**Background**

We want to sell a road bicycle for long days on rough country roads, made for tall riders who sit more upright than racers. On the shop floor it stands beside moulded carbon bicycles with hidden lines. Buyers expect the same smooth look for less money. Dealers have nowhere to lean it, so each bicycle comes with its own floor stand.

**Goals**

- Saddle height, measured from the crank axis along the line of the seat tube, adjustable at least from 700 to 850 mm.
- Lowest gear no higher than 1.1 wheel turns per crank turn, highest at least 4.0. The rider shifts without letting go of the bar.
- 32-622 tyres, with at least 4 mm free all round.
- Front braking up to the point where the rear wheel lifts, about 600 N at the tyre, also in rain.
- Smooth joints, and any hoses or wires hidden for most of their length.
- In the stand, the bicycle stays upright and the customer can still turn the bar. One person puts it in without tools. The stand folds and is carried in one hand.

**Constraints**

- 20,000 a year.
- Works cost of bicycle and stand: 1,600 euro at most.
- Mass without stand and pedals: 10 kg. Where cost and mass conflict, cost wins.
- Riders up to 100 kg: 1,000 N on the saddle at any height within the range, 1,800 N on one pedal, and 600 N down on the bar at its foremost point.
- Stand: 300 N pressed on the saddle, and no more than 500 mm of floor width.
- Rain and winter road salt.
- It must take dealers' spare wheels (12 mm axles, 100 mm between the front dropouts and 142 mm between the rear), pedals with 9/16 x 20 threads, saddles with 7 mm rails 44 mm apart, and bottle holders on M5 screws 64 mm apart.

The designer's answer:

**What the loads come to**

With a 175 mm crank, 1,800 N on a pedal is 315 Nm. On a 34-tooth ring (pitch radius 68.8 mm) that pulls the chain with 4.6 kN. Braking with 600 N at a tyre of 343 mm radius puts 206 Nm into the fork. These two loads, and 1,000 N on a raised saddle, size most of the structure.

**A smooth frame at this price**

Laminated carbon gives the look and the lowest mass, but the hand work on frame and fork would take too much of 1,600 euro. Mitred round aluminium tubes are cheapest, but every joint shows. I choose a front triangle of two pressed 2 mm shells in 6061, welded along the middle and dressed flush. A die set of, say, 200,000 euro adds 10 euro a frame in the first year. The shells are drawn soft, welded, then heat treated to T6 with the whole frame.

The stays are simple enough for bent oval tube: 25 x 15 x 2 mm below and 16 x 11.5 x 1.5 mm above. If the right chainstay took the whole chain pull on its 120 mm² or so, direct compression would be about 40 MPa. The dropouts are forged, with spigots 22 mm long that locate the tubes and back the welds. Bracket bore and axle holes are finished after welding, because welding moves them.

**A fork that hides its hose**

Each blade is two pressed 2 mm halves, welded to a forged crown and a forged end. The 7075 steerer, 28.6 mm outside and 22 mm inside, is bonded and cross-pinned into the crown. The top bearing has a 40 mm bore, which leaves 5.7 mm round the steerer, enough for 5 mm hoses. Both hoses go down there. The front one enters the steerer from the side and runs through the crown and the left blade. The rear one follows the down tube and the left chainstay.

A head angle of 72.5 degrees and 46 mm of offset give (343 cos 72.5° − 46) / sin 72.5° = 60 mm of trail. With a 1,045 mm wheelbase this favours steadiness over quick turning.

**Gears for a steady cadence**

One ring could just meet the brief: 44 teeth with an 11-40 cassette gives 1.1 to 4.0, in average steps of 12.5%. Two rings of 50 and 34 with an 11-34 cassette give 1.00 to 4.55, in steps of 10.8%. On long rides the smaller steps are worth a front derailleur. The rings stand 4.8 mm apart, so the 5.2 mm chain can't drop between them.

Gear cables would have to share the headset opening with two hoses that already take 10.6 mm of its width. Bought electronic derailleurs avoid that. The levers signal by radio, and one battery in the seatpost feeds both derailleurs through thin wires.

The spindle is 42CrMo4 tube, 24 mm outside. At the spline's roots (21.6 mm outside, 15 mm inside) 315 Nm gives about 210 MPa of shear. That would be some 70% of the shear yield of 7075, too much for a part loaded at every turn. Cranks are forged 7075.

**Stopping in the wet**

Rim brakes lose grip on wet rims, so I use bought hydraulic calipers on 160 mm rotors. With 3,500 N on each pad, friction of 0.4 and a 73 mm radius, the torque is 2 x 0.4 x 3,500 x 0.073 = 204 Nm, just short of the 206 needed. The rotors are hardened stainless 420, riveted to forged 7075 carriers that are splined to the hubs.

**Wheels**

Rims are extruded 6063, rolled and butt welded, which costs far less than moulded carbon. They are 50 mm deep and carry 21 spokes: 14 on one flange and 7 on the other. Hubs and freehub body are turned from 7075. The freehub drives through two face-toothed sintered steel rings.

**A saddle that goes up and down**

The post is one 7075 forging, 27.2 mm outside and drilled to 23 mm. A wedge presses it in an 89 mm long sleeve. It drops 59 mm until its head meets the collar, and rises 160 mm with the sleeve still full, so the saddle's top is about 670 to 890 mm from the crank axis, measured along the seat tube. Fully raised, the rails are 274 mm above the sleeve. As the post leans 18 degrees, the saddle's widest part is then 118 mm behind the sleeve's mouth, so 1,000 N there gives 118 Nm, or about 120 MPa.

**A stand that grips by itself**

Holding the front wheel would stop the customer from turning the bar, so the stand holds the rear one. The wheel rolls over a rocker and rests on its treadle, which swings a cup up against the tyre. The tyre pushes 59 mm from the pivot and the cup acts at 209 mm, so the grip is 28% of the treadle's load. No latch is needed. A folding arm holds a second cup behind.

Base, arm and rocker plates are 2 mm steel, blanked, folded where needed and powder coated. The cups are moulded. Cross feet with rubber caps reach 208 mm to each side.

**Made and bought**

Stem, rail cradle and clamp are forged, with 3 degrees of draft. Chainrings are fine-blanked 7075, hard anodised. Spacers, headset cover and bottle cage are moulded in glass-filled nylon. The frame is painted, and most of the bare aluminium anodised, against salt. Derailleurs, levers, calipers, chain, cassette, tyres, saddle, bar, bearings and screws are bought, since 20,000 a year doesn't pay for developing them.

**Order of assembly**

1. Weld each pair of stays to its dropout, then frame and fork in jigs; heat treat, align, machine and paint. Bond cups, sleeve and steerer.
2. Fit bracket bearings and cranks.
3. Fit the fork, then spacers and stem; preload with the top bolt before clamping the stem. Add the bar, with levers, hoses and tape already on it.
4. Fit post and saddle, then the laced wheels.
5. Fit calipers, derailleurs, chain and cage; pull the hoses through fork and frame on wires laid in before the fork was fitted, and bleed them.
6. Bolt the stand together and roll the bicycle in.

**Check against the brief**

- Saddle height: met, about 670 to 890 mm. The post still needs its mark for least insertion.
- Upright position: to be tried by tall riders; the bar is 54 mm below a saddle set to 850 mm.
- Gears: met, 1.00 to 4.55, shifted from the levers.
- Tyre room: not shown. A true 32 mm leaves about 4.5 mm at the fork and 4.6 mm at the chainstays, but tyres swell on rims 25 mm wide inside. Measure one mounted; if less than 4 mm is left, crown and stays must go wider.
- Braking: missed. The caliper's 206 Nm enters the left blade at its foot, where the section modulus is about 700 mm³. That is some 295 MPa, above the 275 MPa yield of 6061-T6. The push on the axle adds to that, and brings the fork end below it to yield. Both need more metal before anyone rides it. The brake itself falls short too, and wet pads may not reach friction of 0.4: it needs a larger rotor, then a test in rain.
- Smooth look, hidden lines: met, but the shells' junctions keep a slight crease. The 8 mm hose ports in stays and blade have no grommets and must be deburred.
- Saddle, 1,000 N: to be tested; about 120 MPa in the post.
- Pedal, 1,800 N: to be tested; spindle and chainstay as above.
- Bar, 600 N: to be tested. At 183 mm ahead of the steerer it gives about 75 MPa there.
- Mass: missed, estimated at 11.5 kg. Aluminium in frame, fork and rims keeps the cost down, but the miss stays open until the costing shows that 1,600 euro allows nothing lighter. Shallower rims would save part of the excess at no extra cost; does the buyer prefer them, or the deep ones?
- Cost: not costed. Pressed shells, extruded rims and bought units serve it.
- Standard fits: met for pedals, rails and bottle holders. Spare wheels fit the axles, but at the rear this is missed: the rotor of a common 142 mm hub stands about 8 mm further in than this caliper's slot. Our rear hub's rotor seat and left bearing, the caliper and its mount on the dropout must move in by that much, and the room to the spokes be checked again. The right rear dropout has no ledge to rest the hub on, so that side is lined up by hand.
- Stand: free steering and folding are met, and it is 416 mm wide. At about 3 kg, with a hand hold, it is carried in one hand. Staying upright and the 300 N are to be tested. Rolling in takes no tools, but in some gears the chain touches the right rocker plate, which must be reshaped.
- Rain and salt: to be tested.

Other weak spots: the rotor spline has its own round flutes, so bought rotors don't fit these hubs. The ratchet teeth overlap by only 0.7 mm. If they slip, a rider standing on the pedals falls: they must hold 315 Nm in a test, or be made taller. The freehub wall is 0.95 mm between lockring thread and cassette grooves, and must hold in the same test. The hubs' bearing seats have no lead-in chamfer and need one. Fatigue is untested throughout. A cracked fork, bar, stem or crank throws the rider, so these, the frame and the post must pass the fatigue tests of ISO 4210.

**Still open**

The model that follows doesn't have these changes yet.

- Holding up its release: left fork blade and fork end, front rotor, place of the rear brake, tyre room, right rocker plate, the post's insertion mark, the chamfers of the hubs' bearing seats, the costing, and the tests of ratchet, fatigue, riding position, saddle, pedal, bar, stand, rain and salt.
- Not holding it up: depth of the rims.

design.py (build123d, millimetres) builds the pieces and their assembly, and ends with product, the parts list, where each made piece names the folder of its shop programs. Part 1 of 4:

FILE: design.py
"""Endurance road bicycle with disc brakes, in a rear-wheel stand."""
from functools import cache
from math import acos, asin, atan2, ceil, cos, degrees, dist, hypot, pi, radians, sin, sqrt, tan

from build123d import *


def polar(r, angle):
    return r * cos(radians(angle)), r * sin(radians(angle))


# ---- Geometry. In each place X points to the rear, Y up and Z to the rider's left.
WHEEL_R, WHEELBASE, REAR_CENTRE, DROP = 343, 1045, 419, 73
HEAD_ANGLE, SEAT_ANGLE, STAY_ANGLE = 72.5, 72, 125.1
FORK_OFFSET, FORK_LENGTH, HEAD_LENGTH, SEAT_LENGTH = 46, 377, 247, 569
STAY_LENGTH, STAY_OFFSET = 434, 8
LIFT = 0.6  # degrees by which the stand raises the rear
CHAINSTAY_LENGTH, FORK_REACH = hypot(REAR_CENTRE, DROP), hypot(FORK_OFFSET, FORK_LENGTH)
RAKE = degrees(atan2(FORK_OFFSET, FORK_LENGTH))
UP, ACROSS, FLIP = Rot(-90, 0, 0), Rot(0, 0, 90), Rot(180, 0, 0)
FLOOR = Location(Plane.XZ)
FRONT = FLOOR * Pos(REAR_CENTRE - WHEELBASE, WHEEL_R) * Rot(0, 0, LIFT)
REAR = FRONT * Pos(WHEELBASE, 0)
BRACKET = REAR * Pos(-REAR_CENTRE, -DROP)
HEAD = FRONT * Rot(0, 0, HEAD_ANGLE - 90) * Pos(FORK_OFFSET, FORK_LENGTH)
SEAT = BRACKET * Rot(0, 0, SEAT_ANGLE - 90)
CHAINSTAY = BRACKET * Rot(0, 0, degrees(atan2(DROP, REAR_CENTRE)))
SEATSTAY = REAR * Rot(0, 0, STAY_ANGLE + 180) * Pos(-STAY_LENGTH, STAY_OFFSET)
FORK = HEAD * Rot(0, 0, -90) * UP * Rot(0, RAKE, 0)  # X runs down the blades, Z to the rear
REAR_END = CHAINSTAY * Pos(CHAINSTAY_LENGTH, 0)
FRONT_END = FRONT * Rot(0, 0, HEAD_ANGLE - 180 - RAKE)

WALL, BOND, SHELL_PLAY = 2, 0.1, 0.3  # gaps round machined faces and in the pressed shells
# Rows: place along the tube, its two edges, its half thickness and how full the section is (0 round, 1 boxy).
HEAD_TUBE = [(-4, -27.5, 27.5, 27.5, 0), (16, -28.5, 27.5, 27.5, 0), (60, -42, 26.5, 26.5, 0.1), (105, -45, 26, 26, 0.15), (150, -42, 26.5, 26.5, 0.15), (200, -43, 28.5, 28.5, 0.15),
             (231, -31.5, 30, 30, 0), (HEAD_LENGTH + 4, -30, 30, 30, 0)]
TOP_TUBE = [(8, 150, 243, 24.5, 0.5), (36, 186, 244, 22.5, 0.5), (50, 205, 244.5, 21, 0.6), (66, 213, 245.5, 19.5, 0.6), (135, 226, 252.5, 18, 0.6), (315, 254, 274.5, 16, 0.6),
            (520, 280, 299, 14.5, 0.6), (546, 282.5, 302, 14.5, 0.6), (558, 275, 303.5, 15, 0.6), (574, 254, 305, 15.5, 0.6)]
DOWN_TUBE = [(4, 3.5, 175, 24.5, 0.9), (30, 4, 132, 24.8, 0.8), (46, 5, 101, 24.3, 0.6), (58, 4.5, 83, 24, 0.5), (79, -4, 66, 24, 0.5), (110, -23, 47, 24, 0.5), (174, -59, 8, 24, 0.5),
             (432, -211, -146, 26, 0.5), (502, -248, -187, 28, 0.5), (528, -262, -202, 29, 0.4), (547, -272, -206, 29, 0.3), (560, -278, -198, 27, 0.1), (571, -279, -184, 22, 0)]
SEAT_TUBE = [(-8, -18, 18, 30, 0.3), (20, -30, 24, 33, 0.2), (46, -34, 26, 28, 0.1), (69, -22, 19, 21, 0), (104, -16, 16, 17, 0), (135, -16, 16, 16, 0), (370, -16, 16, 16, 0),
             (420, -20, 17, 17, 0.1), (462, -25, 18, 18, 0.3), (SEAT_LENGTH + 6, -25, 18, 18, 0.3)]
CHAINSTAY_WEB = [(5, -20, 20, 29, 0.3), (30, -18, 18, 27, 0.3), (48, -15.5, 15.5, 24, 0.3), (59, -12, 12, 18, 0.2), (66, -6, 6, 8, 0)]
STAY_NOTCH = [(10, -12.7), (33, -12.7, 30), (52.5, -9.7, 15), (60.6, -4.9, 7)]  # the chainstay lies in it
FRONT_SPACING, REAR_SPACING, DROPOUT_T, EYE_R = 100, 142, 16, 15
FRONT_LEG, REAR_LEG = (FRONT_SPACING + DROPOUT_T) / 2, (REAR_SPACING + DROPOUT_T) / 2
# The stays' oval tubes: half depth, half width, fullness and wall
CHAINSTAY_TUBE, CHAINSTAY_LINE = (12.5, 7.5, 0.6, 2), [(18, 24), (72, 24), (185, 43.5), (278, REAR_LEG), (325, REAR_LEG)]
SEATSTAY_TUBE, SEATSTAY_LINE = (8, 5.75, 0.4, 1.5), [(-39, 12.7), (333, REAR_LEG), (372, REAR_LEG)]
STAY_BEND, SEATSTAY_COPE = 100, (4.6, 6.2, 24.4)  # the mitre that lies on the seat tube's side: its centre and radius
SEATSTAY_VENT, VENT_D = Pos(342, 0, REAR_LEG), 3
SPIGOT, SPIGOT_PLAY = 22, 0.25  # the forged ends reach so far into the tubes, and back their welds
BLADE_TOP, BLADE_FOOT = (46, 30), (258, FRONT_LEG)  # down the fork, and out from the middle
BLADE_LENGTH, BLADE_SPLAY = dist(BLADE_TOP, BLADE_FOOT), degrees(atan2(BLADE_FOOT[1] - BLADE_TOP[1], BLADE_FOOT[0] - BLADE_TOP[0]))
FORK_BLADE = [(-8, -20.4, 20.4, 10.3, 0.5), (54, -17.5, 17.5, 9.3, 0.5), (125, -15, 15, 8.5, 0.6), (BLADE_LENGTH + 8, -13.3, 13.3, 7.5, 0.8)]
FORK_CROWN = [(-7, -25, 25, 25, 0), (5, -24.5, 26, 24.8, 0.05), (18, -20, 30, 24, 0.25), (26, -10, 33, 22.5, 0.35), (30, -1, 34.5, 22, 0.4), (36, 12, 37, 21, 0.5), (45, 19.5, 40.1, 20.1, 0.5), (52, 20.7, 41.1, 19.7, 0.5)]
FORK_END = [(BLADE_FOOT[0] - 3, -13.4, 13.4, 7.6, 0.8), (340, -13, 13, 7.5, 0.9), (FORK_REACH, -14.3, 14.3, 7.5, 0.9)]
BLADE_AXIS = Pos(BLADE_TOP[0] - FORK_REACH, 0, BLADE_TOP[1]) * Rot(0, -BLADE_SPLAY, 0)  # of the left blade, from the front axle
CROWN_GAP, CROWN_DEPTH, NECK_D, NECK_H, NECK_FILLET, PIN_D, PIN_AT = 0.7, 20, 33.9, 70, 1, 4, 45  # the steerer is bonded and pinned in crown and neck
CAP_R, CRADLE_H = 9.5, 3  # the hubs' caps come to rest on a ledge in the dropouts
# The hoses and the wire run inside the stays, the crown and the left blade; their ports face inward
HOSE_D, HOSE_HOLE, WIRE_D, WIRE_EXIT, HOSE_PORT, BLADE_PORT = 5, 6.5, 2.5, 185, 8, 165
CROWN_WELL, LEG_BORE, CROWN_PORT = (20, 26), (11, 6), [(66, -45, 0), (23, -8.5, 2)]  # diameter and depth of the bores under the steerer and in each leg, and the hole that joins them
STAY_PORTS = [Pos(38, 0, CHAINSTAY_LINE[0][1]), Pos(CHAINSTAY_LINE[2][0], 0, CHAINSTAY_LINE[2][1]) * Rot(0, -21, 0) * Pos(55, 0)]
MOUNT_HOLES, FORK_MOUNT_HOLES, MOUNT_FACE, MOUNT_SEAT, ADAPTER_T = (-44, -78), (-30, -100), 11, -7, 5  # flat mount: two M5 at 34 on the stay, at 70 on the fork
MOUNT_CUT, FORK_MOUNT_CUT = (-85, -37), (-106, -24)  # the ends of the calipers' faces
AXLE_D, AXLE_PITCH = 12, 1.5
HANGER_T, HANGER_EYE, HANGER_SCREWS, HANGER_BOSS, HANGER_POCKET = 7, (1, -28), [(-19.5, 0), (-3, 19.3)], 23, 55  # derailleur thread M10 x 1
HANGER_FACE, HANGER_STOP = -REAR_SPACING / 2 - HANGER_T, (7, -41)
SHELL_HALF, SHELL_BORE, SHELL_D, CUP_D = 43.25, 40.96, 50, 41.05  # BB86 press-fit bracket
INSERT_D, INSERT_LENGTH, INSERT_FLANGE, BOTTLE_PITCH, CAGE_AT = 8, 9, 1, 64, 186
POST_D, POST_BORE, POST_FOOT, POST_TOP, POST_DROP, BORE_DEPTH, BATTERY_D, BATTERY_OUT = 27.2, 23, 320, 634, 59, 268, 17, 4  # a 360 post: the saddle rises 160 with the clamp sleeve still filled
MECH_NOSE, MECH_R, MECH_BOLT, MECH_TRAVEL, TAB_T = (-6, 27), 8, 138, 10, 3  # the front derailleur's standard braze-on face
WEDGE_AT, WEDGE_LENGTH, WEDGE_BACK, WEDGE_W, SLEEVE_FOOT = 548, 36, 16, 15, 480  # the seat clamp
WEDGE = SEAT * Pos(0, WEDGE_AT) * Rot(0, 90, 0)
WEDGE_PIN = Pos(POST_D / 2 + 0.7, 0, WEDGE_AT - WEDGE_LENGTH / 2 - 1.5) * Rot(0, 90, 0)

# ---- Steering
TOP_BEARING, LOW_BEARING, BEARING_H, SEAT_CONE = (40, 52), (34, 47), 7, 2.5  # 45 degree cartridges
CUP_FLANGE, CUP_DEPTH = 2, 16
STEERER_D, STEERER_BORE, STEER = 28.6, 22, 122  # the bar meets the top tube at this angle
RING_AT, RING_H, COVER_H, SPACER_H, SPACER_D, GUIDE_H = HEAD_LENGTH - 3, 4.5, 4, 9, 46, 8
POCKET_R, POCKET_W, POCKETS = 18.6, 3.6, (9, 84)  # in the spacers
COVER_AT = RING_AT + RING_H
GUIDE_AT = COVER_AT + COVER_H + 4 * SPACER_H
STEM_H, STEM_LENGTH, STEM_BORE, CLAMP_D, CLAMP_GAP, SLIT = 41, 110, 24, 31.8, 1, 2
STEM_TOP = GUIDE_AT + GUIDE_H + STEM_H
STEERER_TOP = STEM_TOP - 3.5
STEM_SHAFT = [(-114, -21, 21, 26.5, 0.9), (-99, -21, 21, 26, 0.9), (-82, -17, 17, 18, 0.6), (-66, -16, 16, 16.5, 0.5), (-28, -16, 16, 16.5, 0.5), (-5, -17, 17, 18, 0.5)]
PINCH_X, PINCH_Z, PINCH_SEAT, GUIDE_PEG = 19.5, 12, 6, (18, 7)
FACE_SCREWS, FACE_T, FACE_W = [(y, z) for y in (-11, 11) for z in (-20, 20)], 10, 38
STEERER_FOOT = -CROWN_GAP - CROWN_DEPTH
STEERER_PORT, PORT_D = ACROSS * Pos(-(STEERER_D + STEERER_BORE) / 4, 0, 140) * Rot(0, -35, 0), 8  # the front hose enters at the side, where braking strains it least
TOP_CAP, TOP_CAP_BORE = [(14, -1), (14, 0), (17, 0), (17, 1.5), (15, 3)], [(3.3, -1), (3.3, -0.4), (6.7, 3)]
BAR_D, BAR_WALL, BAR_HALF, BAR_CORNER, BAR_BENDS, BAR_TAIL = 24, 1.5, 205, 36, [(42, 112), (118, 65)], 22
TAPE_T, TAPE_START, TAPE_PITCH = 2.8, 58, 19
HOOD = [(-164, 36, 48, 6, 0.2), (-159, 16, 54, 11, 0.4), (-151, 6, 58.5, 13, 0.5), (-133, -6, 61, 14, 0.5), (-123, -9, 52, 14.5, 0.5), (-112, -11, 30, 15, 0.5), (-99, -14, 21, 15.5, 0.5),
        (-86, -23, 19, 16, 0.5), (-72, -27, 17.5, 16.5, 0.5), (-56, -14, 15, 14, 0.3), (-46, -4, 12.5, 9, 0)]
BLADE = [(-7, -151, -140, 6.5, 0.8), (8, -155, -138, 8, 0.7), (26, -157, -141.5, 9, 0.6), (56, -157, -142, 8, 0.6), (76, -157, -147, 7, 0.5), (92, -159.5, -152.5, 5.5, 0.4), (107, -165, -159.5, 4, 0.2)]
BLADE_HEAD = [(-170, 38), (-147, 44, 5), (-137, 20, 2), (-146, 17, 3), (-152, 7), (-170, 7)]  # the blade's top is the hood's front
PADDLES = {"front": [(-140.8, -25, 1.5), (-137.5, -25, 1.5), (-134.5, -35, 3), (-136, -62, 30), (-143.5, -77, 1), (-141.2, -56, 40)],
           "rear": [(-134, -36, 1), (-126.5, -46, 3), (-134, -75, 40), (-151, -94, 0.6), (-145, -79, 3), (-135.4, -63, 30)]}
LEVER_PIVOT, LEVER_PULL, PADDLE_AT, PADDLE_PUSH = (-141, 10), 14, -46, 6
STEERING = HEAD * UP
STEM = STEERING * Pos(0, 0, STEM_TOP - STEM_H / 2)
BAR = HEAD * Pos(-STEM_LENGTH, STEM_TOP - STEM_H / 2) * Rot(0, 0, 90 - HEAD_ANGLE)

# ---- Saddle: its place is the middle of the rails
RAIL_D, RAIL_HALF, RAIL_AT, CRADLE_R, CRADLE_DEPTH, CRADLE_ENDS = 7, 22, 683, 29, 19, (-20, 32)
BARREL_D, BARREL_AT, CLAMP_HOLE, LUG_HOLE = 8, CRADLE_R - CRADLE_DEPTH, 7.5, 6.5  # the barrel nuts lie level with the cradle's centre, so that the saddle can be tilted
SCREW_SPLAY, SCREW_SEAT, BARREL_X, LUG_TOP = 18, 30.5, 16, -8  # the screws' lean, and their length from head to nut
LUG_NOTCH = (7, 2.6)  # half width and corner of each screw's seat
SADDLE = SEAT * Pos(0, RAIL_AT) * Rot(0, 0, 90 - SEAT_ANGLE) * Pos(-5, 0)
POST_HEAD = (SEAT * UP).inverse() * SADDLE
RAIL_SCREWS = [Pos(s * BARREL_X, BARREL_AT) * Rot(0, 0, s * SCREW_SPLAY) * Pos(0, -SCREW_SEAT) * Rot(90, 0, 0) for s in (-1, 1)]
# Rows: height, rear edge, front edge, half thickness, fullness.
POST_NECK = [(-69, 2.5, 32.5, 14.3, 0), (-49, -4, 26, 14.3, 0), (-39, -7, 22.5, 14, 0), (-30, -11.5, 20.5, 13.8, 0.05), (-23, -20, 22, 13.5, 0.2), (-18, -30, 28.5, 13.2, 0.4), (-14, -33, 31.5, 13, 0.5), (-6, -33.5, 32, 13, 0.5)]
SADDLE_RAIL = [(101, RAIL_HALF, 26), (54, RAIL_HALF, 0), (-42, RAIL_HALF, 0), (-72, 7, 31), (-102, 4.5, 34)]
# Rows: place, half width, the cover's edge, its crown, and the edge of the base under it.
SADDLE_ROWS = [(-127, 7, 35, 38, 33), (-121, 14, 38, 44, 31), (-108, 18, 42, 50, 30), (-96, 19.5, 42, 51.5, 30), (-74, 21.5, 40, 50, 32), (-48, 26, 36.5, 47.5, 29), (-22, 35, 30, 45.5, 21), (3, 50, 20.5, 43.5, 13.5),
               (21, 63, 9, 42.5, 1.5), (38, 71, 1.5, 42.5, -6), (54, 69, 5, 43.5, -1.5), (76, 57, 19, 46, 13), (98, 42, 33, 49, 27), (113, 29, 40, 50.5, 35), (121, 16, 42, 47, 39)]

# ---- Wheels
BEAD_R, RIM_LIP_R, RIM_INNER_R, RIM_BED_R, WELL_R, RIM_INSIDE = 311, 317, 267, 269.6, 308, 12.5  # 622 x 25 bead seat
SPOKES, SPOKE_D, SPOKE_BEND, SPOKE_RISE, SPOKE_HEAD, SPOKE_THREAD, SPOKE_HOLE = 21, 2, 3, 5.2, (3.8, 1.2), 10, 2.5
NIPPLE_HOLE, NIPPLE_BALL, NIPPLE_THREAD, ACCESS_HOLE, VALVE_HOLE = 5.2, 3.3, 8, 9, 6.5
NIPPLE_R = RIM_BED_R + sqrt(NIPPLE_BALL**2 - NIPPLE_HOLE**2 / 4)
STEP = 360 / SPOKES
FLANGE_T, CROSS_R, CROSS_Z, RADIAL_R, RADIAL_Z = 3, 28, 17.5, 22, -32.5  # hole circles and lower faces of the front hub's flanges
# For each kind of spoke: hole circle, its angle, the head's seat, the way that the elbow points, and the nipple's angle from the valve.
LACING = {"outer": (CROSS_R, -1.25 * STEP, CROSS_Z, 1, 1.5 * STEP), "inner": (CROSS_R, 3.25 * STEP, CROSS_Z + FLANGE_T, -1, 0.5 * STEP), "radial": (RADIAL_R, -0.5 * STEP, RADIAL_Z, 1, -0.5 * STEP)}
FRONT_WHEEL_TURN, REAR_WHEEL_TURN = 83, 91.5  # where the valves stand
FRONT_WHEEL, REAR_WHEEL = FRONT * Rot(0, 0, FRONT_WHEEL_TURN), REAR * Rot(0, 0, REAR_WHEEL_TURN)
LACED = [FRONT_WHEEL, REAR_WHEEL * FLIP]
ROTOR_R, ROTOR_T, ROTOR_INSET, CARRIER_T, RIVET_R, RIVET_D, ROTOR_ARMS, ROTOR_TURNS = 80, 1.8, 10.5, 5, 50, 5, 4, (13.5, 65.5)
TRACK_EDGE = [(44, -6, 4), (44, 6, 4), (51, 10, 8), (57, 21, 30), (65.5, 38, 30), (66, 57, 60), (66.5, 76, 20), (64, 88, 4), (56, 87, 4), (52, 81.5, 3)]  # its scalloped inner edge: circle, angle from a rivet, corner
FIN_T, FIN_R = 0.8, (47, 65.7)
ROTOR_SLOTS = [(72.5, -42, 9), (73, -29, 12.5), (73, -16, 12.5), (72.5, -3, 13.5), (71, 10, 16.5), (69.5, 24, 20)]  # circle, angle from a rivet, length
FRONT_ROTOR, REAR_ROTOR = FRONT_SPACING / 2 - ROTOR_INSET, REAR_SPACING / 2 - ROTOR_INSET
ROTORS = [FRONT_WHEEL * Pos(0, 0, FRONT_ROTOR) * Rot(0, 0, ROTOR_TURNS[0]), REAR_WHEEL * Pos(0, 0, REAR_ROTOR) * Rot(0, 0, ROTOR_TURNS[1])]
CARRIER_HUB, CARRIER_ARM = 8.5, [(11, -22, 15), (24, -17.5, 30), (47, -6, 8), (56.5, -6, 5), (56.5, 6, 5), (45, 6, 4), (42, 0.5, 5), (30, -6, 6), (23.5, -5, 3)]
RIVET_GRIP = ROTOR_T + FIN_T + CARRIER_T
CARRIER_SEAT, RIVET_SEAT = -ROTOR_T / 2 - CARRIER_HUB, ROTOR_T / 2 - RIVET_GRIP
CALIPERS, PAD_ANGLE, PAD_GAP = [FRONT_END * Pos(0, 0, FRONT_ROTOR), REAR_END * Pos(0, 0, REAR_ROTOR)], 145, 0.3
HOSE_NUT = (-109, 19, 5)  # its mouth
ROTOR_SPLINE, RATCHET_SPLINE, CRANK_SPLINE = (30, 17.7, 2), (12, 12.4, 4), (10, 12.8, 4)
FREEHUB_D, SPLINE_LENGTH, SPLINE_FLOOR, SPLINE_GROOVES, SPLINE_RUNOUT = 34.5, 36.75, 16.2, [9] + [7] * 8, 2.5  # HG road spline: nine grooves, one of them wide
BOSS_R, BOSS_H, CAP_LENGTH, DRIVE_CAP_LENGTH, HUB_BEARING_W, SEAT_R = 17.5, 8, 21, 13.5, 5, 11.995  # bearings 6802
LOCK_D, LOCK_PITCH, LOCK_DEPTH, HUB_THREAD, LOCK_BORE, LOCK_NOTCHES = 30.5, 1.058, 6, 7, 22, (12, 23.8, 3)  # HG lockring: thread 1.2 inch x 24, and notches for its standard tool
SEAL_BORE, SEAL_D, SEAL_W, CAP_GROOVE = 39, 44, 3, (8.3, 4, 5.4)  # the freehub's lip seal, and the groove of the O-ring that keeps each cap on
FRONT_BEARINGS = [-FRONT_SPACING / 2 + CAP_LENGTH, FRONT_SPACING / 2 - CAP_LENGTH - HUB_BEARING_W]
REAR_BEARINGS = [-REAR_SPACING / 2 + DRIVE_CAP_LENGTH, -38, -33, -6.5, REAR_SPACING / 2 - CAP_LENGTH - HUB_BEARING_W]  # a pair lies under the big cogs
RATCHET_Z, RATCHET_T, RATCHET_R, RATCHET_BORE, RATCHET_TEETH, TOOTH_H, TOOTH_TIP = -22, 5.5, 13, 18.6, 18, 1, 0.35
SPRING_D, SPRING_WIRE, SPRING_LENGTH, POCKET_DEPTH, FLUTE_DEPTH, SLEEVE_D, SLEEVE_BORE = 22.5, 1, 9.5, 12.5, 9, 17.6, 15.1
ROTOR_LOCK_R, CASSETTE_LOCK_R = 20, 17.7  # the second clears the chain on the 11-tooth cog

# ---- Drive
PITCH, ROLLER_D, CHAIN_Z, BIG_TEETH, SMALL_TEETH, PULLEY_TEETH = 12.7, 7.7, -47.5, 50, 34, 11
COGS, COG_T, COG_PITCH, GEAR = [34, 30, 27, 24, 21, 19, 17, 15, 14, 13, 12, 11], 1.5, 3.65, 6
CASSETTE_Z = CHAIN_Z + GEAR * COG_PITCH + COG_T / 2
CASSETTE_END = CASSETTE_Z - (len(COGS) - 1) * COG_PITCH - COG_T
FREEHUB_START = CASSETTE_END + 1
FREEHUB_SHOULDER = FREEHUB_START + SPLINE_LENGTH
GUIDE_PULLEY, TENSION_PULLEY = (-41, -75), (-45, -164)  # from the rear axle
# The derailleurs' parallelograms: the middle between the fixed pivots, with Z along them
MECH_SLANT = 40
REAR_LINKS = (Location(Plane((35, -72, -88), x_dir=(-1, 0, 0), z_dir=(0, *polar(1, MECH_SLANT)))), 46, -3, 18, 20, 4.5)
FRONT_LINKS = (Location(Plane((16, 146, -41), x_dir=(0, -1, 0), z_dir=(-1, 0, 0))), 17.5, -18, 12, 16, 3.2)
CAGE_SWING = (-40, 45)  # takes up the chain, from the biggest pair of sprockets to the smallest

RING_T, RAMP_T, RING_GAP, BOLT_R, TOOTH_RISE, TOOTH_BEVEL = 2, 1, 4.8, 55, 2.6, 0.6  # the gap is narrower than the chain
BIG_WINDOW, SMALL_WINDOW, LIFT_PIN_D = 69, 48, 3
RAMPS = [(*polar(r, a + 90 * k), e) for k in range(4) for r, a, e in ((78, 5, 60), (79, 32, 60), (90, 62, 6), (77, 74, 11))]
LIFT_PINS = [polar(93, 66 + 90 * k) for k in range(4)]
BIG_RING_Z = -CHAIN_Z - RING_T / 2
SMALL_RING_Z = BIG_RING_Z - RAMP_T - RING_GAP - RING_T
CRANK_LENGTH, CRANK_ANGLE, CRANK_IN, CRANK_OUT, SPIDER_IN, PEDAL_Z, PEDAL_D = 175, -8, 46, 67, 48.5, 74, 14.29  # pedal thread 9/16 x 20
CRANK_PARTING = Plane((0, 0, 56.5), x_dir=(CRANK_LENGTH, 0, 11), z_dir=(-11, 0, CRANK_LENGTH))
CRANK_SCREWS, CRANK_SCREW_X, CRANK_SCREW_SEAT, CRANK_FIT = [(1, 52), (-1, 61)], -18, 8, (0.08, -0.05)  # the left crank slides on, the right is pressed
SPINDLE_D, SPINDLE_BORE, SPINDLE_HALF, BOLT_D, BOLT_DEPTH, BOLT_HEX = 23.97, 15, 65, 16, 12, 8  # slides in 24 bearings; end bolts M16 x 1
SPINDLE = [(SPINDLE_D / 2 - 0.5, -SPINDLE_HALF), (SPINDLE_D / 2, 1.5 - SPINDLE_HALF), (SPINDLE_D / 2, SPINDLE_HALF - 1.5), (SPINDLE_D / 2 - 0.5, SPINDLE_HALF)]
SPLINE_ENDS = {1: CRANK_IN - 0.5, -1: CRANK_IN}
CRANK_BOLT = [(7.4, -11), (8, -10.4), (8, -1.5), (7.2, -1.5), (7.2, 0), (13, 0), (13, 0.8), (12, 1.6)]
CRANK = BRACKET * Rot(0, 0, CRANK_ANGLE)
RIGHT_CRANK = CRANK * Rot(0, 180, 0)

# ---- Bottle cage and stand
CAGE_U, CAGE_R, CAGE_WALL, CAGE_BACK, CAGE_FLOOR, CAGE_SPINE = -59, 35.3, 3.3, -17, 158, 2.8  # the wings stand 71 to 73 apart, and spring open on a 74 bottle
INNER_HALF, SHEET, BEND_R, BASE_Z, FEET, FOOT_LENGTH, FOOT_SECTION = 39, 2, 2, 23, (227, 526), 410, (30, 20, 1.5)
ROCKER_PIVOT, ARM_PIVOT, ARM_STOP, TREADLE_D, CUP_ANGLES = (225, 64), (513, 46), (529, 60), 12, (-3, 199.5)
ARM_ANGLE, ARM_FOLD, ARM_SIDE, ARM_WEB = 47, 113.4, -15, 7  # the arm's sides end so far below its pivot, and two facets run in to a web of this half width
ARM_FLOOR = ARM_SIDE + ARM_WEB - INNER_HALF - SHEET
# The wheel cups, with X along the tyre and Z out from it: half width, back, ends, the sides' outline, and the bolt.
CUP_WALL, CUP_LIP = 2.5, 3.5
REAR_CUP = (INNER_HALF + SHEET + CUP_WALL, 11, (-70, 10), [(-19, 16), (-42, -17, 10), (-55, -24, 10), (-69, -38, 9), (-65, -49, 5), (-1, -55, 2), (3, -20), (11, 16)], (-57, -37.5))
FRONT_CUP = (INNER_HALF - 0.15, 7, (-30, 28), [(-28, 12), (-28.6, -26, 3), (8, -38, 14), (24, -33, 3), (29, 12)], (8, -27.5))
FOOT_BOLTS, CAP_DEPTH, ROCKER_TIP, LIFT_OUT = (-27, 27), 45, 68.2, 450
WASHER_T, BUSH_D, BUSH_LENGTH = 1.6, 10, 2.5  # the pivot and stop bolts tighten on bushes and leave rocker and arm free
STAND_HALF = INNER_HALF + 2 * SHEET + WASHER_T
AXLE = (REAR.position.X, REAR.position.Z)
CUPS = [FLOOR * Pos(*AXLE) * Rot(0, 0, a) * Pos(WHEEL_R, 0) * Location(Plane.YZ) for a in CUP_ANGLES]
TREADLE = (AXLE[0] - (WHEEL_R + TREADLE_D / 2) * sin(radians(24)), AXLE[1] - (WHEEL_R + TREADLE_D / 2) * cos(radians(24)))
BASE = FLOOR * Pos(0, BASE_Z)
ARM = FLOOR * Pos(ARM_PIVOT) * Rot(0, 0, ARM_ANGLE)


# ---- Shapes that several pieces share
def outline(points):
    """A face through corners (x, y) or (x, y, radius)."""
    with BuildSketch() as sketch:
        with BuildLine():
            FilletPolyline(*[p[:2] for p in points], radius=[p[2] if len(p) > 2 else 0 for p in points], close=True)
        make_face()
    face = sketch.face()
    return face if face.normal_at().Z > 0 else -face


def mirrored(half):
    return half + [(p[0], -p[1], *p[2:]) for p in half[::-1]]


def slab(points, z0, z1):
    return Solid.extrude(Pos(0, 0, z0) * outline(points), (0, 0, z1 - z0))


def spun(points):
    return Solid.revolve(Plane.XZ * outline(points), 360, Axis.Z)


def turned(outside, inside=0):
    """Revolves an outside profile (r, z) round a bore, which is a profile or a diameter."""
    bore = inside if isinstance(inside, list) else [(inside / 2, outside[0][1]), (inside / 2, outside[-1][1])]
    return spun(outside + bore[::-1])


def ring(d, bore, z0, z1):
    return turned([(d / 2, z0), (d / 2, z1)], bore)


def rod(d, start, end):
    way = Vector(end) - Vector(start)
    return Solid.make_cylinder(d / 2, way.length, Plane(start, z_dir=way))


def drilled(d, start, end):
    """A blind hole that ends in the drill's point."""
    depth = dist(start, end)
    return Plane(start, z_dir=Vector(end) - Vector(start)) * spun([(0, 0), (d / 2, 0), (d / 2, depth), (0, depth + 0.3 * d)])


def prism(flats, sides, z0, z1):
    return slab([polar(flats / 2 / cos(pi / sides), 360 * (k + 0.5) / sides) for k in range(sides)], z0, z1)


def spot(place, x=0, y=0, z=0):
    return tuple((place * Pos(x, y, z)).position)


def way(place, x, y, z):
    return tuple((Vector(spot(place, x, y, z)) - place.position).normalized())


def flute_places(spline, turn=0):
    return [polar(spline[1], turn + 360 * (k + 0.5) / spline[0]) for k in range(spline[0])]


def flutes(spline, z0, z1, turn=0, play=0):
    return [Pos(at) * ring(spline[2] - play, 0, z0, z1) for at in flute_places(spline, turn)]


def even(rows, count):
    """Rows at even steps, on curves that pass through the given ones and never overshoot them."""
    steps = [hypot(b[0] - a[0], 2 * max(abs(v - u) for u, v in zip(a[1:], b[1:]))) for a, b in zip(rows, rows[1:])]
    rates = [[(v - u) / h for u, v in zip(a, b)] for a, b, h in zip(rows, rows[1:], steps)]
    slopes = [rates[0], *([2 * p * q / (p + q) if p * q > 0 else 0 for p, q in zip(a, b)] for a, b in zip(rates, rates[1:])), rates[-1]]
    out = []
    for i in range(count):
        s, k = i * sum(steps) / (count - 1), 0
        while k < len(steps) - 1 and s > steps[k]:
            s, k = s - steps[k], k + 1
        t, h = s / steps[k], steps[k]
        out.append([(1 + 2 * t) * (1 - t) ** 2 * a + t * (1 - t) ** 2 * h * p + t * t * (3 - 2 * t) * b + t * t * (t - 1) * h * q
                    for a, b, p, q in zip(rows[k], rows[k + 1], slopes[k], slopes[k + 1])])
    return out


def bow(x, y0, y1, base, h, full):
    """One side of a section across X, with draft at its feet."""
    y, w = (y0 + y1) / 2, (y1 - y0) / 2
    poles = [(w, 0), (w - 0.04 * abs(h), (0.8 + 0.2 * full) * h), ((0.4 + 0.55 * full) * w, (1.2 - 0.1 * full) * h)]
    return Edge.make_bezier(*[(x, y + a, base + b) for a, b in poles + [(-a, b) for a, b in poles[::-1]]])


def arch(x, y0, y1, base, top, full):
    edge = bow(x, y0, y1, base, top - base, full)
    return Wire([edge, Edge.make_line(edge @ 1, edge @ 0)])


def half_tube(rows, wall=0, count=36, gap=0):
    """The half of a lofted tube above its parting or, with a wall, of the room inside it."""
    rows = even(rows, count)
    pairs = [(rows[max(k - 1, 0)], rows[min(k + 1, count - 1)]) for k in range(count)]
    insets = [[wall * hypot(1, (b[i] - a[i]) / (b[0] - a[0])) for i in (1, 2, 3)] for a, b in pairs]
    return Solid.make_loft([arch(x, y0 + p, y1 - q, -0.5, h - r, full) for (x, y0, y1, h, full), (p, q, r) in zip(rows, insets)]).split(Plane.XY.offset(gap))


def whole_tube(rows, count=24, wall=0):
    half = half_tube(rows, wall, count)
    return half.fuse(half.mirror(Plane.XY))


def between(solid, x0, x1):
    return solid.split(Plane.YZ.offset(x0)).split(Plane.YZ.offset(x1), Keep.BOTTOM)


def drafted_end(solid, x, angle=3):
    """Cuts off what lies before x, with draft above the XY plane."""
    return solid.split(Plane(Pos(x, 0) * Rot(0, 90 + angle, 0)))


def forging(plan, half, edge, parting=Plane.XY, angle=3):
    """A plan drafted both ways from the parting, with round edges."""
    with BuildPart() as part:
        extrude(outline(plan), half)
        draft(part.faces().filter_by(Plane.XY, reverse=True), Plane.XY, angle)
        if edge:
            fillet(part.edges().group_by(Axis.Z)[-1], edge)
        mirror(about=Plane.XY)
    return parting * part.part


# ---- Frame
def on_tube(place, rows, column, x):
    """The place on a tube's edge at x, with Z pointing out of it."""
    fine = even(rows, 2000)
    a, b = next((a, b) for a, b in zip(fine, fine[1:]) if b[0] > x)
    slope = (b[column] - a[column]) / (b[0] - a[0])
    return place * Pos(x, a[column] + slope * (x - a[0])) * Rot(0, 0, degrees(atan2(slope, 1))) * Rot(90 if column == 1 else -90, 0, 0)


CAGE_INSERTS = [on_tube(SEAT * ACROSS, SEAT_TUBE, 2, CAGE_AT + k * BOTTLE_PITCH) for k in (0, 1)]
SPARE_INSERTS = [on_tube(HEAD, DOWN_TUBE, 2, 330 + k * BOTTLE_PITCH * cos(radians(30.8))) for k in (0, 1)] + [on_tube(HEAD, TOP_TUBE, 1, 434 + k * BOTTLE_PITCH) for k in (0, 1)]
INSERTS = CAGE_INSERTS + SPARE_INSERTS
WIRE_PORT = on_tube(SEAT * ACROSS, SEAT_TUBE, 1, WIRE_EXIT)
INSERT = [(INSERT_D / 2, -INSERT_LENGTH), (INSERT_D / 2, 0), (5.5, 0), (5.5, INSERT_FLANGE)]
DRAIN = on_tube(HEAD, DOWN_TUBE, 1, 552)
FRAME_HOLES = [(CHAINSTAY.inverse() * place, d) for place, d in [*[(place, INSERT_D + BOND) for place in INSERTS], (WIRE_PORT, 6), (DRAIN, 5), (WEDGE * Pos(0, 0, -SEAT_TUBE[-1][1]), 6.5)]]


def make_frame_insert():
    """A bottle boss, welded in all round so that the seam has no open hole."""
    return turned(INSERT, 5)


def pressed(rows, wall, count):
    """Half a tube as it is drawn, filled, and short of the middle by the weld's root gap; with a wall, the room in it."""
    return between(half_tube(rows, wall, count, BOND), rows[0][0] + wall + 0.1, rows[-1][0] - wall - 0.1)


@cache
def frame_form(wall=0):
    """The left half of the front triangle, about the bracket."""
    tubes = [(HEAD * ACROSS, HEAD_TUBE, 24), (HEAD, TOP_TUBE, 36), (HEAD, DOWN_TUBE, 36), (SEAT * ACROSS, SEAT_TUBE, 36), (CHAINSTAY, CHAINSTAY_WEB, 12)]
    with BuildPart() as form:
        for place, rows, count in tubes:
            add(CHAINSTAY.inverse() * place * pressed(rows, wall, count))
    return form.part


def hollowed(body, room):
    with BuildPart() as shell:
        add(body)
        add(room, mode=Mode.SUBTRACT)
    return shell.part


def oval(tube, inset=0):
    """A stay's section, with its depth along X."""
    depth, width, full, _ = tube
    return Plane.YZ.to_local_coords(Face(Wire([bow(0, inset - depth, depth - inset, 0, s * (width - inset), full) for s in (1, -1)])))


@cache
def make_frame_left():
    ends = [HEAD * Pos(0, CUP_FLANGE + BOND) * Rot(0, 0, -90), HEAD * Pos(0, HEAD_LENGTH - CUP_FLANGE - BOND) * ACROSS, SEAT * ACROSS * Pos(SEAT_LENGTH, 0)]
    with BuildPart() as part:
        add(hollowed(frame_form(), frame_form(WALL)))
        add([CHAINSTAY.inverse() * place * slab(mirrored([(0, -w), (7, -w)]), -1, 40) for place, w in zip(ends, (32, 32, 27))], mode=Mode.SUBTRACT)
        add(ring(SHELL_D + BOND, 0, -1, SHELL_HALF), mode=Mode.SUBTRACT)
        add(slab(mirrored(STAY_NOTCH), 5, SHELL_HALF), mode=Mode.SUBTRACT)
        add([place * ring(d, 0, -5, 2) for place, d in FRAME_HOLES], mode=Mode.SUBTRACT)
    return part.part


def make_frame_right():
    return make_frame_left().mirror(Plane.XY)


def stay_path(line):
    with BuildLine() as path:
        FilletPolyline(*[(x, 0, z) for x, z in line], radius=STAY_BEND)
    return path.wire()


def stay_section(tube):
    return oval(tube) - oval(tube, tube[3])


def stay_tube(tube, line):
    path = stay_path(line)
    with BuildPart() as part:
        with BuildSketch(Plane(path @ 0, x_dir=(0, 1, 0), z_dir=path % 0)):
            add(stay_section(tube))
        sweep(path=path)
    return part.part


def make_chainstay():
    """Mitred to the bracket shell. The right one is the left one turned over."""
    with BuildPart() as part:
        add(stay_tube(CHAINSTAY_TUBE, CHAINSTAY_LINE))
        Hole(SHELL_D / 2 + BOND)
        add([place * ring(HOSE_PORT, 0, -10, 0) for place in STAY_PORTS], mode=Mode.SUBTRACT)
    return part.part


SEATSTAY_AXES = (SEAT * UP).inverse() * SEATSTAY


def make_seatstay_left():
    """About the seat tube's axis; its long mitre runs out into the tube's side."""
    x, y, r = SEATSTAY_COPE
    with BuildPart() as part:
        add(SEATSTAY_AXES * stay_tube(SEATSTAY_TUBE, SEATSTAY_LINE))
        add([Pos(x, y) * ring(2 * r, 0, 420, 520), SEATSTAY_AXES * SEATSTAY_VENT * ring(VENT_D, 0, -8, 0)], mode=Mode.SUBTRACT)
    return part.part


def make_seatstay_right():
    return make_seatstay_left().mirror(Plane.XZ)


def cap_cradle(z, start):
    """The ledge on a dropout's inner face on which the hub's cap comes to rest."""
    r = CAP_R + 0.2
    lip = outline([(r, z + 1), (r, z), (r + 0.5, z - CRADLE_H, 1), (r + 3.8, z - CRADLE_H, 1), (r + 4.3, z), (r + 4.3, z + 1)])
    return Rot(0, 0, start) * Solid.revolve(Plane.XZ * lip, 150, Axis.Z)


@cache
def dropout_blank():
    """The left dropout about the rear axle, with an arm and a spigot for each stay."""
    chainstay, seatstay = REAR_END.inverse() * CHAINSTAY, REAR_END.inverse() * SEATSTAY
    tip = [(*spot(seatstay, STAY_LENGTH - x, y)[:2], r) for x, y, r in ((14, 9.2, 60), (54, 6, 4), (54, -6, 4))]
    with BuildPart() as blank:
        for place, (depth, width, full, wall), (*_, (x, _)), end in ((chainstay, CHAINSTAY_TUBE, CHAINSTAY_LINE, 418), (seatstay, SEATSTAY_TUBE, SEATSTAY_LINE, 420)):
            inset = wall + SPIGOT_PLAY
            add(place * drafted_end(half_tube([(x - 1, -depth, depth, width, full), (x + 25, -depth, depth, 7.4, 0.85), (end, -depth, depth, 7.6, 0.9)], count=8), x + BOND, 1.5))
            add(place * drafted_end(Solid.extrude(Plane.YZ.offset(x + 2) * oval((depth, width, full, wall), inset), (-SPIGOT - 4, 0, 0)).split(Plane.XY), x - SPIGOT))
        mirror(about=Plane.XY)
        add(forging([(-33, -10, 5), (-14, -14.5, 40), (23, -15, 14), *tip, (-17, 33, 40), (-22, 13, 9), (-33, 10, 5)], DROPOUT_T / 2, 2.5))
    return Pos(0, 0, REAR_LEG) * blank.part


def left_dropout_blank():
    return dropout_blank() + cap_cradle(REAR_SPACING / 2, 50)


def make_dropout_left():
    with BuildPart() as part:
        add(left_dropout_blank())
        Hole(AXLE_D / 2 + 0.1)
        with BuildSketch(Plane.XY.offset(REAR_LEG)):
            with Locations((sum(MOUNT_CUT) / 2, MOUNT_FACE + 5)):
                SlotCenterToCenter(MOUNT_CUT[1] - MOUNT_CUT[0], 10)
        extrude(amount=DROPOUT_T, both=True, mode=Mode.SUBTRACT)
        add([rod(d, (x, -15, REAR_LEG), (x, y, REAR_LEG)) for x in MOUNT_HOLES for d, y in ((6, 15), (9.5, MOUNT_SEAT))], mode=Mode.SUBTRACT)  # the play centres the caliper
    return part.part


def make_dropout_right():
    with BuildPart() as part:
        add(dropout_blank().mirror(Plane.XY))
        Hole(AXLE_D / 2)
        with Locations(*HANGER_SCREWS):
            Hole(2.25)
        add(ring(HANGER_POCKET, HANGER_BOSS, HANGER_FACE, HANGER_FACE + HANGER_T + 1), mode=Mode.SUBTRACT)
    return part.part


def make_hanger():
    """The step behind the eye is the stop for the derailleur's B-screw"""
    x, y = HANGER_STOP
    with BuildPart() as part:
        with BuildSketch():
            add(outline([(-26, -9, 6), (-11, -17, 6), (-11, y, 11), (x, y, 1.5), (x, y + 5.5, 1.5), (11, -31, 5), (17, -6, 20), (15, 12, 12), (1, 28, 7), (-26, 13, 14)]))
            Circle(HANGER_BOSS / 2 + 0.15, mode=Mode.SUBTRACT)
            with Locations(HANGER_EYE):
                Circle(5, mode=Mode.SUBTRACT)
            with Locations(*HANGER_SCREWS):
                Circle(2, mode=Mode.SUBTRACT)
        extrude(amount=HANGER_T)
    return part.part


CROWN = FORK.inverse() * STEERING
CROWN_LEG = FORK.inverse() * FRONT_END * BLADE_AXIS


@cache
def make_blade_outer():
    """Half a fork blade; an outer and an inner one are seam welded along both edges."""
    return between(hollowed(pressed(FORK_BLADE, 0, 10), pressed(FORK_BLADE, WALL, 10)).solid(), 0, BLADE_LENGTH)


def make_blade_inner():
    with BuildPart() as part:
        add(make_blade_outer())
        with Locations((BLADE_PORT, 0)):
            Hole(HOSE_PORT / 2)
    return part.part


def blade_spigot(x0, x1):
    return between(whole_tube(FORK_BLADE, 10, WALL + SPIGOT_PLAY), x0, x1)


@cache
def crown_blank():
    leg = CROWN_LEG * Rot(-90, 0, 0)
    with BuildPart() as blank:
        add(drafted_end(half_tube(FORK_CROWN, count=24), FORK_CROWN[0][0] + 1).mirror(Plane.XZ))
        split(bisect_by=Plane(leg * Pos(-BOND, 0) * Rot(0, -91, 0)))
        split(bisect_by=Plane.XZ)
        add((CROWN_LEG * blade_spigot(-3, SPIGOT + 1)).split(Plane.XY).split(Plane(leg * Pos(SPIGOT, 0) * Rot(0, -93, 0))))
        mirror(about=Plane.XZ)
        mirror(about=Plane.XY)
        add(CROWN * ring(NECK_D + 3, 0, -2, NECK_H + 10))
        for side in (1, -1):
            split(bisect_by=Plane(Pos(spot(CROWN, z=NECK_H + 4.5)) * Rot(0, 90 + 3 * side, 0)))
    return blank.part


def cross_pin(half):
    return rod(PIN_D, (0, -half, PIN_AT), (0, half, PIN_AT))


def leg_bores():
    """The mouth and the floor of the bore in each of the crown's legs."""
    return [(spot(turn * CROWN_LEG, SPIGOT + 1), spot(turn * CROWN_LEG, -LEG_BORE[1])) for turn in (Pos(), FLIP)]


def make_fork_crown():
    neck = spun([(NECK_D / 2, -CROWN_GAP, NECK_FILLET), (36, -CROWN_GAP), (36, NECK_H + 8), (0, NECK_H + 8), (0, NECK_H), (NECK_D / 2, NECK_H)])
    with BuildPart() as part:
        add(crown_blank())
        add([CROWN * cut for cut in (neck, turned([(CROWN_WELL[0] / 2, -CROWN_WELL[1]), (CROWN_WELL[0] / 2, STEERER_FOOT), (STEERER_D / 2 + BOND, STEERER_FOOT), (STEERER_D / 2 + BOND, NECK_H + 1)]), cross_pin(20))], mode=Mode.SUBTRACT)
        add([drilled(LEG_BORE[0], *ends) for ends in leg_bores()], mode=Mode.SUBTRACT)
        add(drilled(HOSE_HOLE, *CROWN_PORT), mode=Mode.SUBTRACT)
    return part.part

@cache
def fork_end_blank():
    """The left one, about the front axle."""
    with BuildPart() as blank:
        add(Pos(-FORK_REACH, 0, FRONT_LEG) * whole_tube(FORK_END, 8))
        for side in (1, -1):
            split(bisect_by=Plane(BLADE_AXIS * Pos(BLADE_LENGTH + BOND, 0) * Rot(0, 90 + 1.5 * side, 0)))
        add(BLADE_AXIS * blade_spigot(BLADE_LENGTH - SPIGOT - 1, BLADE_LENGTH + 3))
        for side in (1, -1):
            split(bisect_by=Plane(BLADE_AXIS * Pos(BLADE_LENGTH - SPIGOT, 0) * Rot(0, 90 + 3 * side, 0)))
        add(Pos(0, 0, FRONT_LEG) * spun([(0, -DROPOUT_T / 2), (EYE_R - 0.4, -DROPOUT_T / 2, 1), (EYE_R + 1, 0), (EYE_R - 0.4, DROPOUT_T / 2, 1.5), (0, DROPOUT_T / 2)]))
        add(cap_cradle(FRONT_SPACING / 2, 105))
    return blank.part


def make_fork_end_left():
    with BuildPart() as part:
        add(fork_end_blank())
        Hole(AXLE_D / 2 + 0.1)
        with BuildSketch(Plane.XZ.offset(-MOUNT_FACE)):
            with Locations((sum(FORK_MOUNT_CUT) / 2, FRONT_LEG)):
                SlotCenterToCenter(FORK_MOUNT_CUT[1] - FORK_MOUNT_CUT[0], 20)
        extrude(amount=-10, mode=Mode.SUBTRACT)
        add([rod(5, (x, MOUNT_FACE, FRONT_LEG), (x, MOUNT_FACE - 8.5, FRONT_LEG)) for x in FORK_MOUNT_HOLES], mode=Mode.SUBTRACT)
    return part.part


def make_fork_end_right():
    with BuildPart() as part:
        add(fork_end_blank().mirror(Plane.XY))
        Hole(AXLE_D / 2)
    return part.part


def make_bracket_shell():
    return ring(SHELL_D, SHELL_BORE, -SHELL_HALF, SHELL_HALF)


# ---- Steering
def make_steerer():
    with BuildPart() as part:
        add(ring(STEERER_D, STEERER_BORE, STEERER_FOOT, STEERER_TOP))
        add([STEERER_PORT * ring(PORT_D, 0, -12, 12), cross_pin(20)], mode=Mode.SUBTRACT)
    return part.part


def cup_profiles(top):
    """A headset cup's outside and its bore, from its outer face inward: one unbroken ring round the bearing's 45 degree seat"""
    r, seat = HEAD_TUBE[-top][2], (LOW_BEARING, TOP_BEARING)[top][1] / 2 + 0.05
    spigot, throat = r - WALL - SHELL_PLAY, seat - SEAT_CONE - 0.05
    return ([(r - 1.2, 0), (r, CUP_FLANGE - 0.5), (r, CUP_FLANGE), (spigot, CUP_FLANGE), (spigot, CUP_DEPTH - 1), (spigot - 0.5, CUP_DEPTH)],
            [(seat, 0), (seat, BEARING_H - SEAT_CONE + 0.45), (throat, BEARING_H + 0.5), (throat, CUP_DEPTH)])


def make_head_cup(top):
    return turned(*cup_profiles(top))


def make_crown_race():
    r = NECK_D / 2
    with BuildPart() as part:
        add(turned([(19.5, -CROWN_GAP), (19.5, 0.5), (17.2, 2.8)], [(r + 1.2, -CROWN_GAP), (r, 0.5), (r, 2.8)]))
        add(slab(mirrored([(15, -0.5), (21, -0.5)]), -1, 3), mode=Mode.SUBTRACT)
    return part.part


def hose_window(height, r=20.5):
    """The opening ahead of the steerer through which both hoses run."""
    with BuildPart() as window:
        with BuildSketch():
            Circle(r)
            add(outline([(-8, -6), (-8, 6), (-30, 9), (-30, -9)]), mode=Mode.INTERSECT)
        extrude(amount=height, taper=0.7)
    return window.part


def peg(at, z, d=3):
    """Keys a headset piece to the next one"""
    return Pos(at) * turned([(d / 2 - 0.05, z - 1), (d / 2 - 0.1, z + 2)])


def make_compression_ring():
    r = TOP_BEARING[0] / 2
    with BuildPart() as part:
        add(turned([(r, 0), (r + SEAT_CONE, SEAT_CONE), (r + SEAT_CONE, RING_H)], STEERER_D + 0.04))
        add(hose_window(RING_H, 25), mode=Mode.SUBTRACT)
        add(peg((0, POCKET_R), RING_H))
    return part.part


def make_headset_cover():
    with BuildPart() as part:
        add(spun([(14.4, 0), (26.5, 0), (26.5, -1), (28.5, -1), (28.3, 1.5, 1), (SPACER_D / 2, COVER_H), (14.4, COVER_H)]))
        add([hose_window(COVER_H), Pos(0, POCKET_R) * ring(3, 0, 0, 2.3)], mode=Mode.SUBTRACT)
        add([peg(polar(POCKET_R, s * POCKETS[0]), COVER_H, POCKET_W) for s in (-1, 1)])
    return part.part


def spacer_body(height):
    with BuildPart() as part:
        add(turned([(SPACER_D / 2, 0), (SPACER_D / 2 - 0.1, height - 0.6), (SPACER_D / 2 - 0.7, height)], [(14.5, 0), (14.4, height)]))
        add(hose_window(height), mode=Mode.SUBTRACT)
        with BuildSketch():  # cored from below
            for angle in POCKETS:
                SlotArc(Edge.make_circle(POCKET_R, start_angle=angle, end_angle=angle + 57), POCKET_W)
            mirror(about=Plane.XZ)
        extrude(amount=height - 2, taper=1, mode=Mode.SUBTRACT)
    return part.part


def make_spacer():
    with BuildPart() as part:
        add(spacer_body(SPACER_H))
        add([peg(polar(POCKET_R, s * POCKETS[0]), SPACER_H, POCKET_W) for s in (-1, 1)])
    return part.part


def make_hose_guide():
    with BuildPart() as part:
        add(spacer_body(GUIDE_H))
        extrude(outline([(-20.6, -10), (-20.6, 10), (-35, 9, 2), (-35, -9, 2)]), GUIDE_H + 3, taper=1)
        add(peg(GUIDE_PEG, GUIDE_H))
        extrude(Pos(0, 0, GUIDE_H + 4) * outline([(-15, -6), (-15, 6), (-37, 6), (-37, -6)]), -GUIDE_H - 2, taper=1, mode=Mode.SUBTRACT)
    return part.part


@cache
def stem_blank():
    with BuildPart() as blank:
        add(whole_tube(STEM_SHAFT, 16) & forging([(-113, -30), (0, -30), (0, 30), (-113, 30)], 30, 0))
        add(forging(mirrored([(-19.5, -19.5, 19), (9, -19.5, 14), (27, -12, 4)]), STEM_H / 2, 1.5))
    return blank.part


def make_stem():
    face = -STEM_LENGTH + CLAMP_GAP
    with BuildPart() as part:
        add(stem_blank())
        split(bisect_by=Plane.YZ.offset(face))
        Hole(STEERER_D / 2 + 0.02)
        add(rod(CLAMP_D, (-STEM_LENGTH, -30, 0), (-STEM_LENGTH, 30, 0)), mode=Mode.SUBTRACT)
        add(Pos(face, 0) * Rot(0, 90, 0) * turned([(STEM_BORE / 2, 0), (STEM_BORE / 2, 80), (0.01, 87.2)]), mode=Mode.SUBTRACT)
        with Locations((20, 0)):
            Box(16, SLIT, STEM_H + 2, mode=Mode.SUBTRACT)
        for z in (-PINCH_Z, PINCH_Z):
            add([rod(d, (PINCH_X, -20, z), (PINCH_X, y, z)) for d, y in ((9, -PINCH_SEAT), (5.5, 0), (5, 20))], mode=Mode.SUBTRACT)
        add(Pos(*GUIDE_PEG, -STEM_H / 2) * turned([(1.5, 0), (1.5, 2.5), (0.01, 3.4)]), mode=Mode.SUBTRACT)
        add([rod(5, (face, y, z), (face + 9.5, y, z)) for y, z in FACE_SCREWS], mode=Mode.SUBTRACT)
    return part.part


def faceplate_section():
    x = -CLAMP_GAP - FACE_T
    with BuildSketch() as section:
        add(outline([(-CLAMP_GAP, -26, 1), (-CLAMP_GAP, 26, 1), (x, 26, 2), (x, 15.3, 0.5), (-20, 12, 8), (-20, -12, 8), (x, -15.3, 0.5), (x, -26, 2)]))
        Circle(CLAMP_D / 2, mode=Mode.SUBTRACT)
    return section.face()


def make_faceplate():
    with BuildPart() as part:
        extrude(faceplate_section(), FACE_W / 2, both=True)
        add([rod(5.5, (0, v, w), (-CLAMP_GAP - FACE_T - 0.01, v, w)) for w, v in FACE_SCREWS], mode=Mode.SUBTRACT)
    return part.part


def make_top_cap():
    return turned(TOP_CAP, TOP_CAP_BORE)


@cache
def bar_path(start=0):
    """The left half of the bar's centre line."""
    with BuildLine() as path:
        top = Line((0, 0, start), (0, 0, BAR_HALF - BAR_CORNER))
        edge = TangentArc(top @ 1, (-BAR_CORNER, 0, BAR_HALF), tangent=top % 1)
        for r, angle in BAR_BENDS:
            chord = (edge % 1).rotate(Axis.Z, angle / 2) * 2 * r * sin(radians(angle / 2))
            edge = TangentArc(edge @ 1, edge @ 1 + chord, tangent=edge % 1)
        Line(edge @ 1, edge @ 1 + (edge % 1) * BAR_TAIL)
    return path.wire()


def along_bar(d, bore, start=0):
    with BuildPart() as part:
        with BuildSketch(Plane.XY.offset(start)):
            Circle(d / 2)
            if bore:
                Circle(bore / 2, mode=Mode.SUBTRACT)
        sweep(path=bar_path(start))
    return part.part


def make_handlebar():
    """A compact drop bar, butted and swaged to the 31.8 clamp size."""
    with BuildPart() as part:
        add(along_bar(BAR_D, BAR_D - 2 * BAR_WALL, TAPE_START))
        mirror(about=Plane.XY)
        add(turned([(BAR_D / 2, -TAPE_START), (CLAMP_D / 2, -30, 60), (CLAMP_D / 2, 30, 60), (BAR_D / 2, TAPE_START)], [(r - BAR_WALL, z) for r, z in ((BAR_D / 2, -TAPE_START), (15, -25), (15, 25), (BAR_D / 2, TAPE_START))]))
    return part.part


BAR_ENDS = [BAR * Pos(0, 0, (s - 1) * BAR_HALF) * Location(Plane(bar_path() @ 1, z_dir=bar_path() % 1)) for s in (1, -1)]
LEVERS = [BAR * Pos(0, 0, s * BAR_HALF) for s in (1, -1)]


def make_bar_plug():
    r = BAR_D / 2 - BAR_WALL
    with BuildPart() as part:
        add(spun([(0, 0), (r - 2.2, 0), (r - 1.9, -14), (r - 0.4, -14), (r + 0.25, -12), (r + 0.4, 0), (14, 0), (13.8, 2, 1.2), (0, 2.6)]))
    return part.part


@cache
def hood_body():
    band = Solid.revolve(Plane.YZ * Face(Wire.make_circle(BAR_D / 2 + 1.2)), 14, Axis((0, -BAR_BENDS[0][0], 0), (0, 0, 1)))
    return whole_tube(HOOD).fuse(Pos(-BAR_CORNER, 0) * band.rotate(Axis((0, -BAR_BENDS[0][0], 0), (0, 0, 1)), 48))


def make_lever_body():
    x, y = LEVER_PIVOT
    with BuildPart() as part:
        add(hood_body())
        add(Pos(0, 0, -BAR_HALF) * along_bar(BAR_D, 0), mode=Mode.SUBTRACT)
        add(slab([(-170, 38.5), (-146.7, 44.6, 5.4), (-136.2, 19.6, 2), (-145.3, 16.3, 3), (-149.5, 1), (-170, 1)], -20, 20), mode=Mode.SUBTRACT)
        add(slab([(-160, -20), (-128, -20), (x + 6, y + 11), (-160, y + 11)], -8.1, 8.1), mode=Mode.SUBTRACT)
        with Locations(LEVER_PIVOT):
            Hole(2.55)
    return part.part


def paddle_pin(d):
    return rod(d, (-145, PADDLE_AT, 0), (-129, PADDLE_AT, 0))
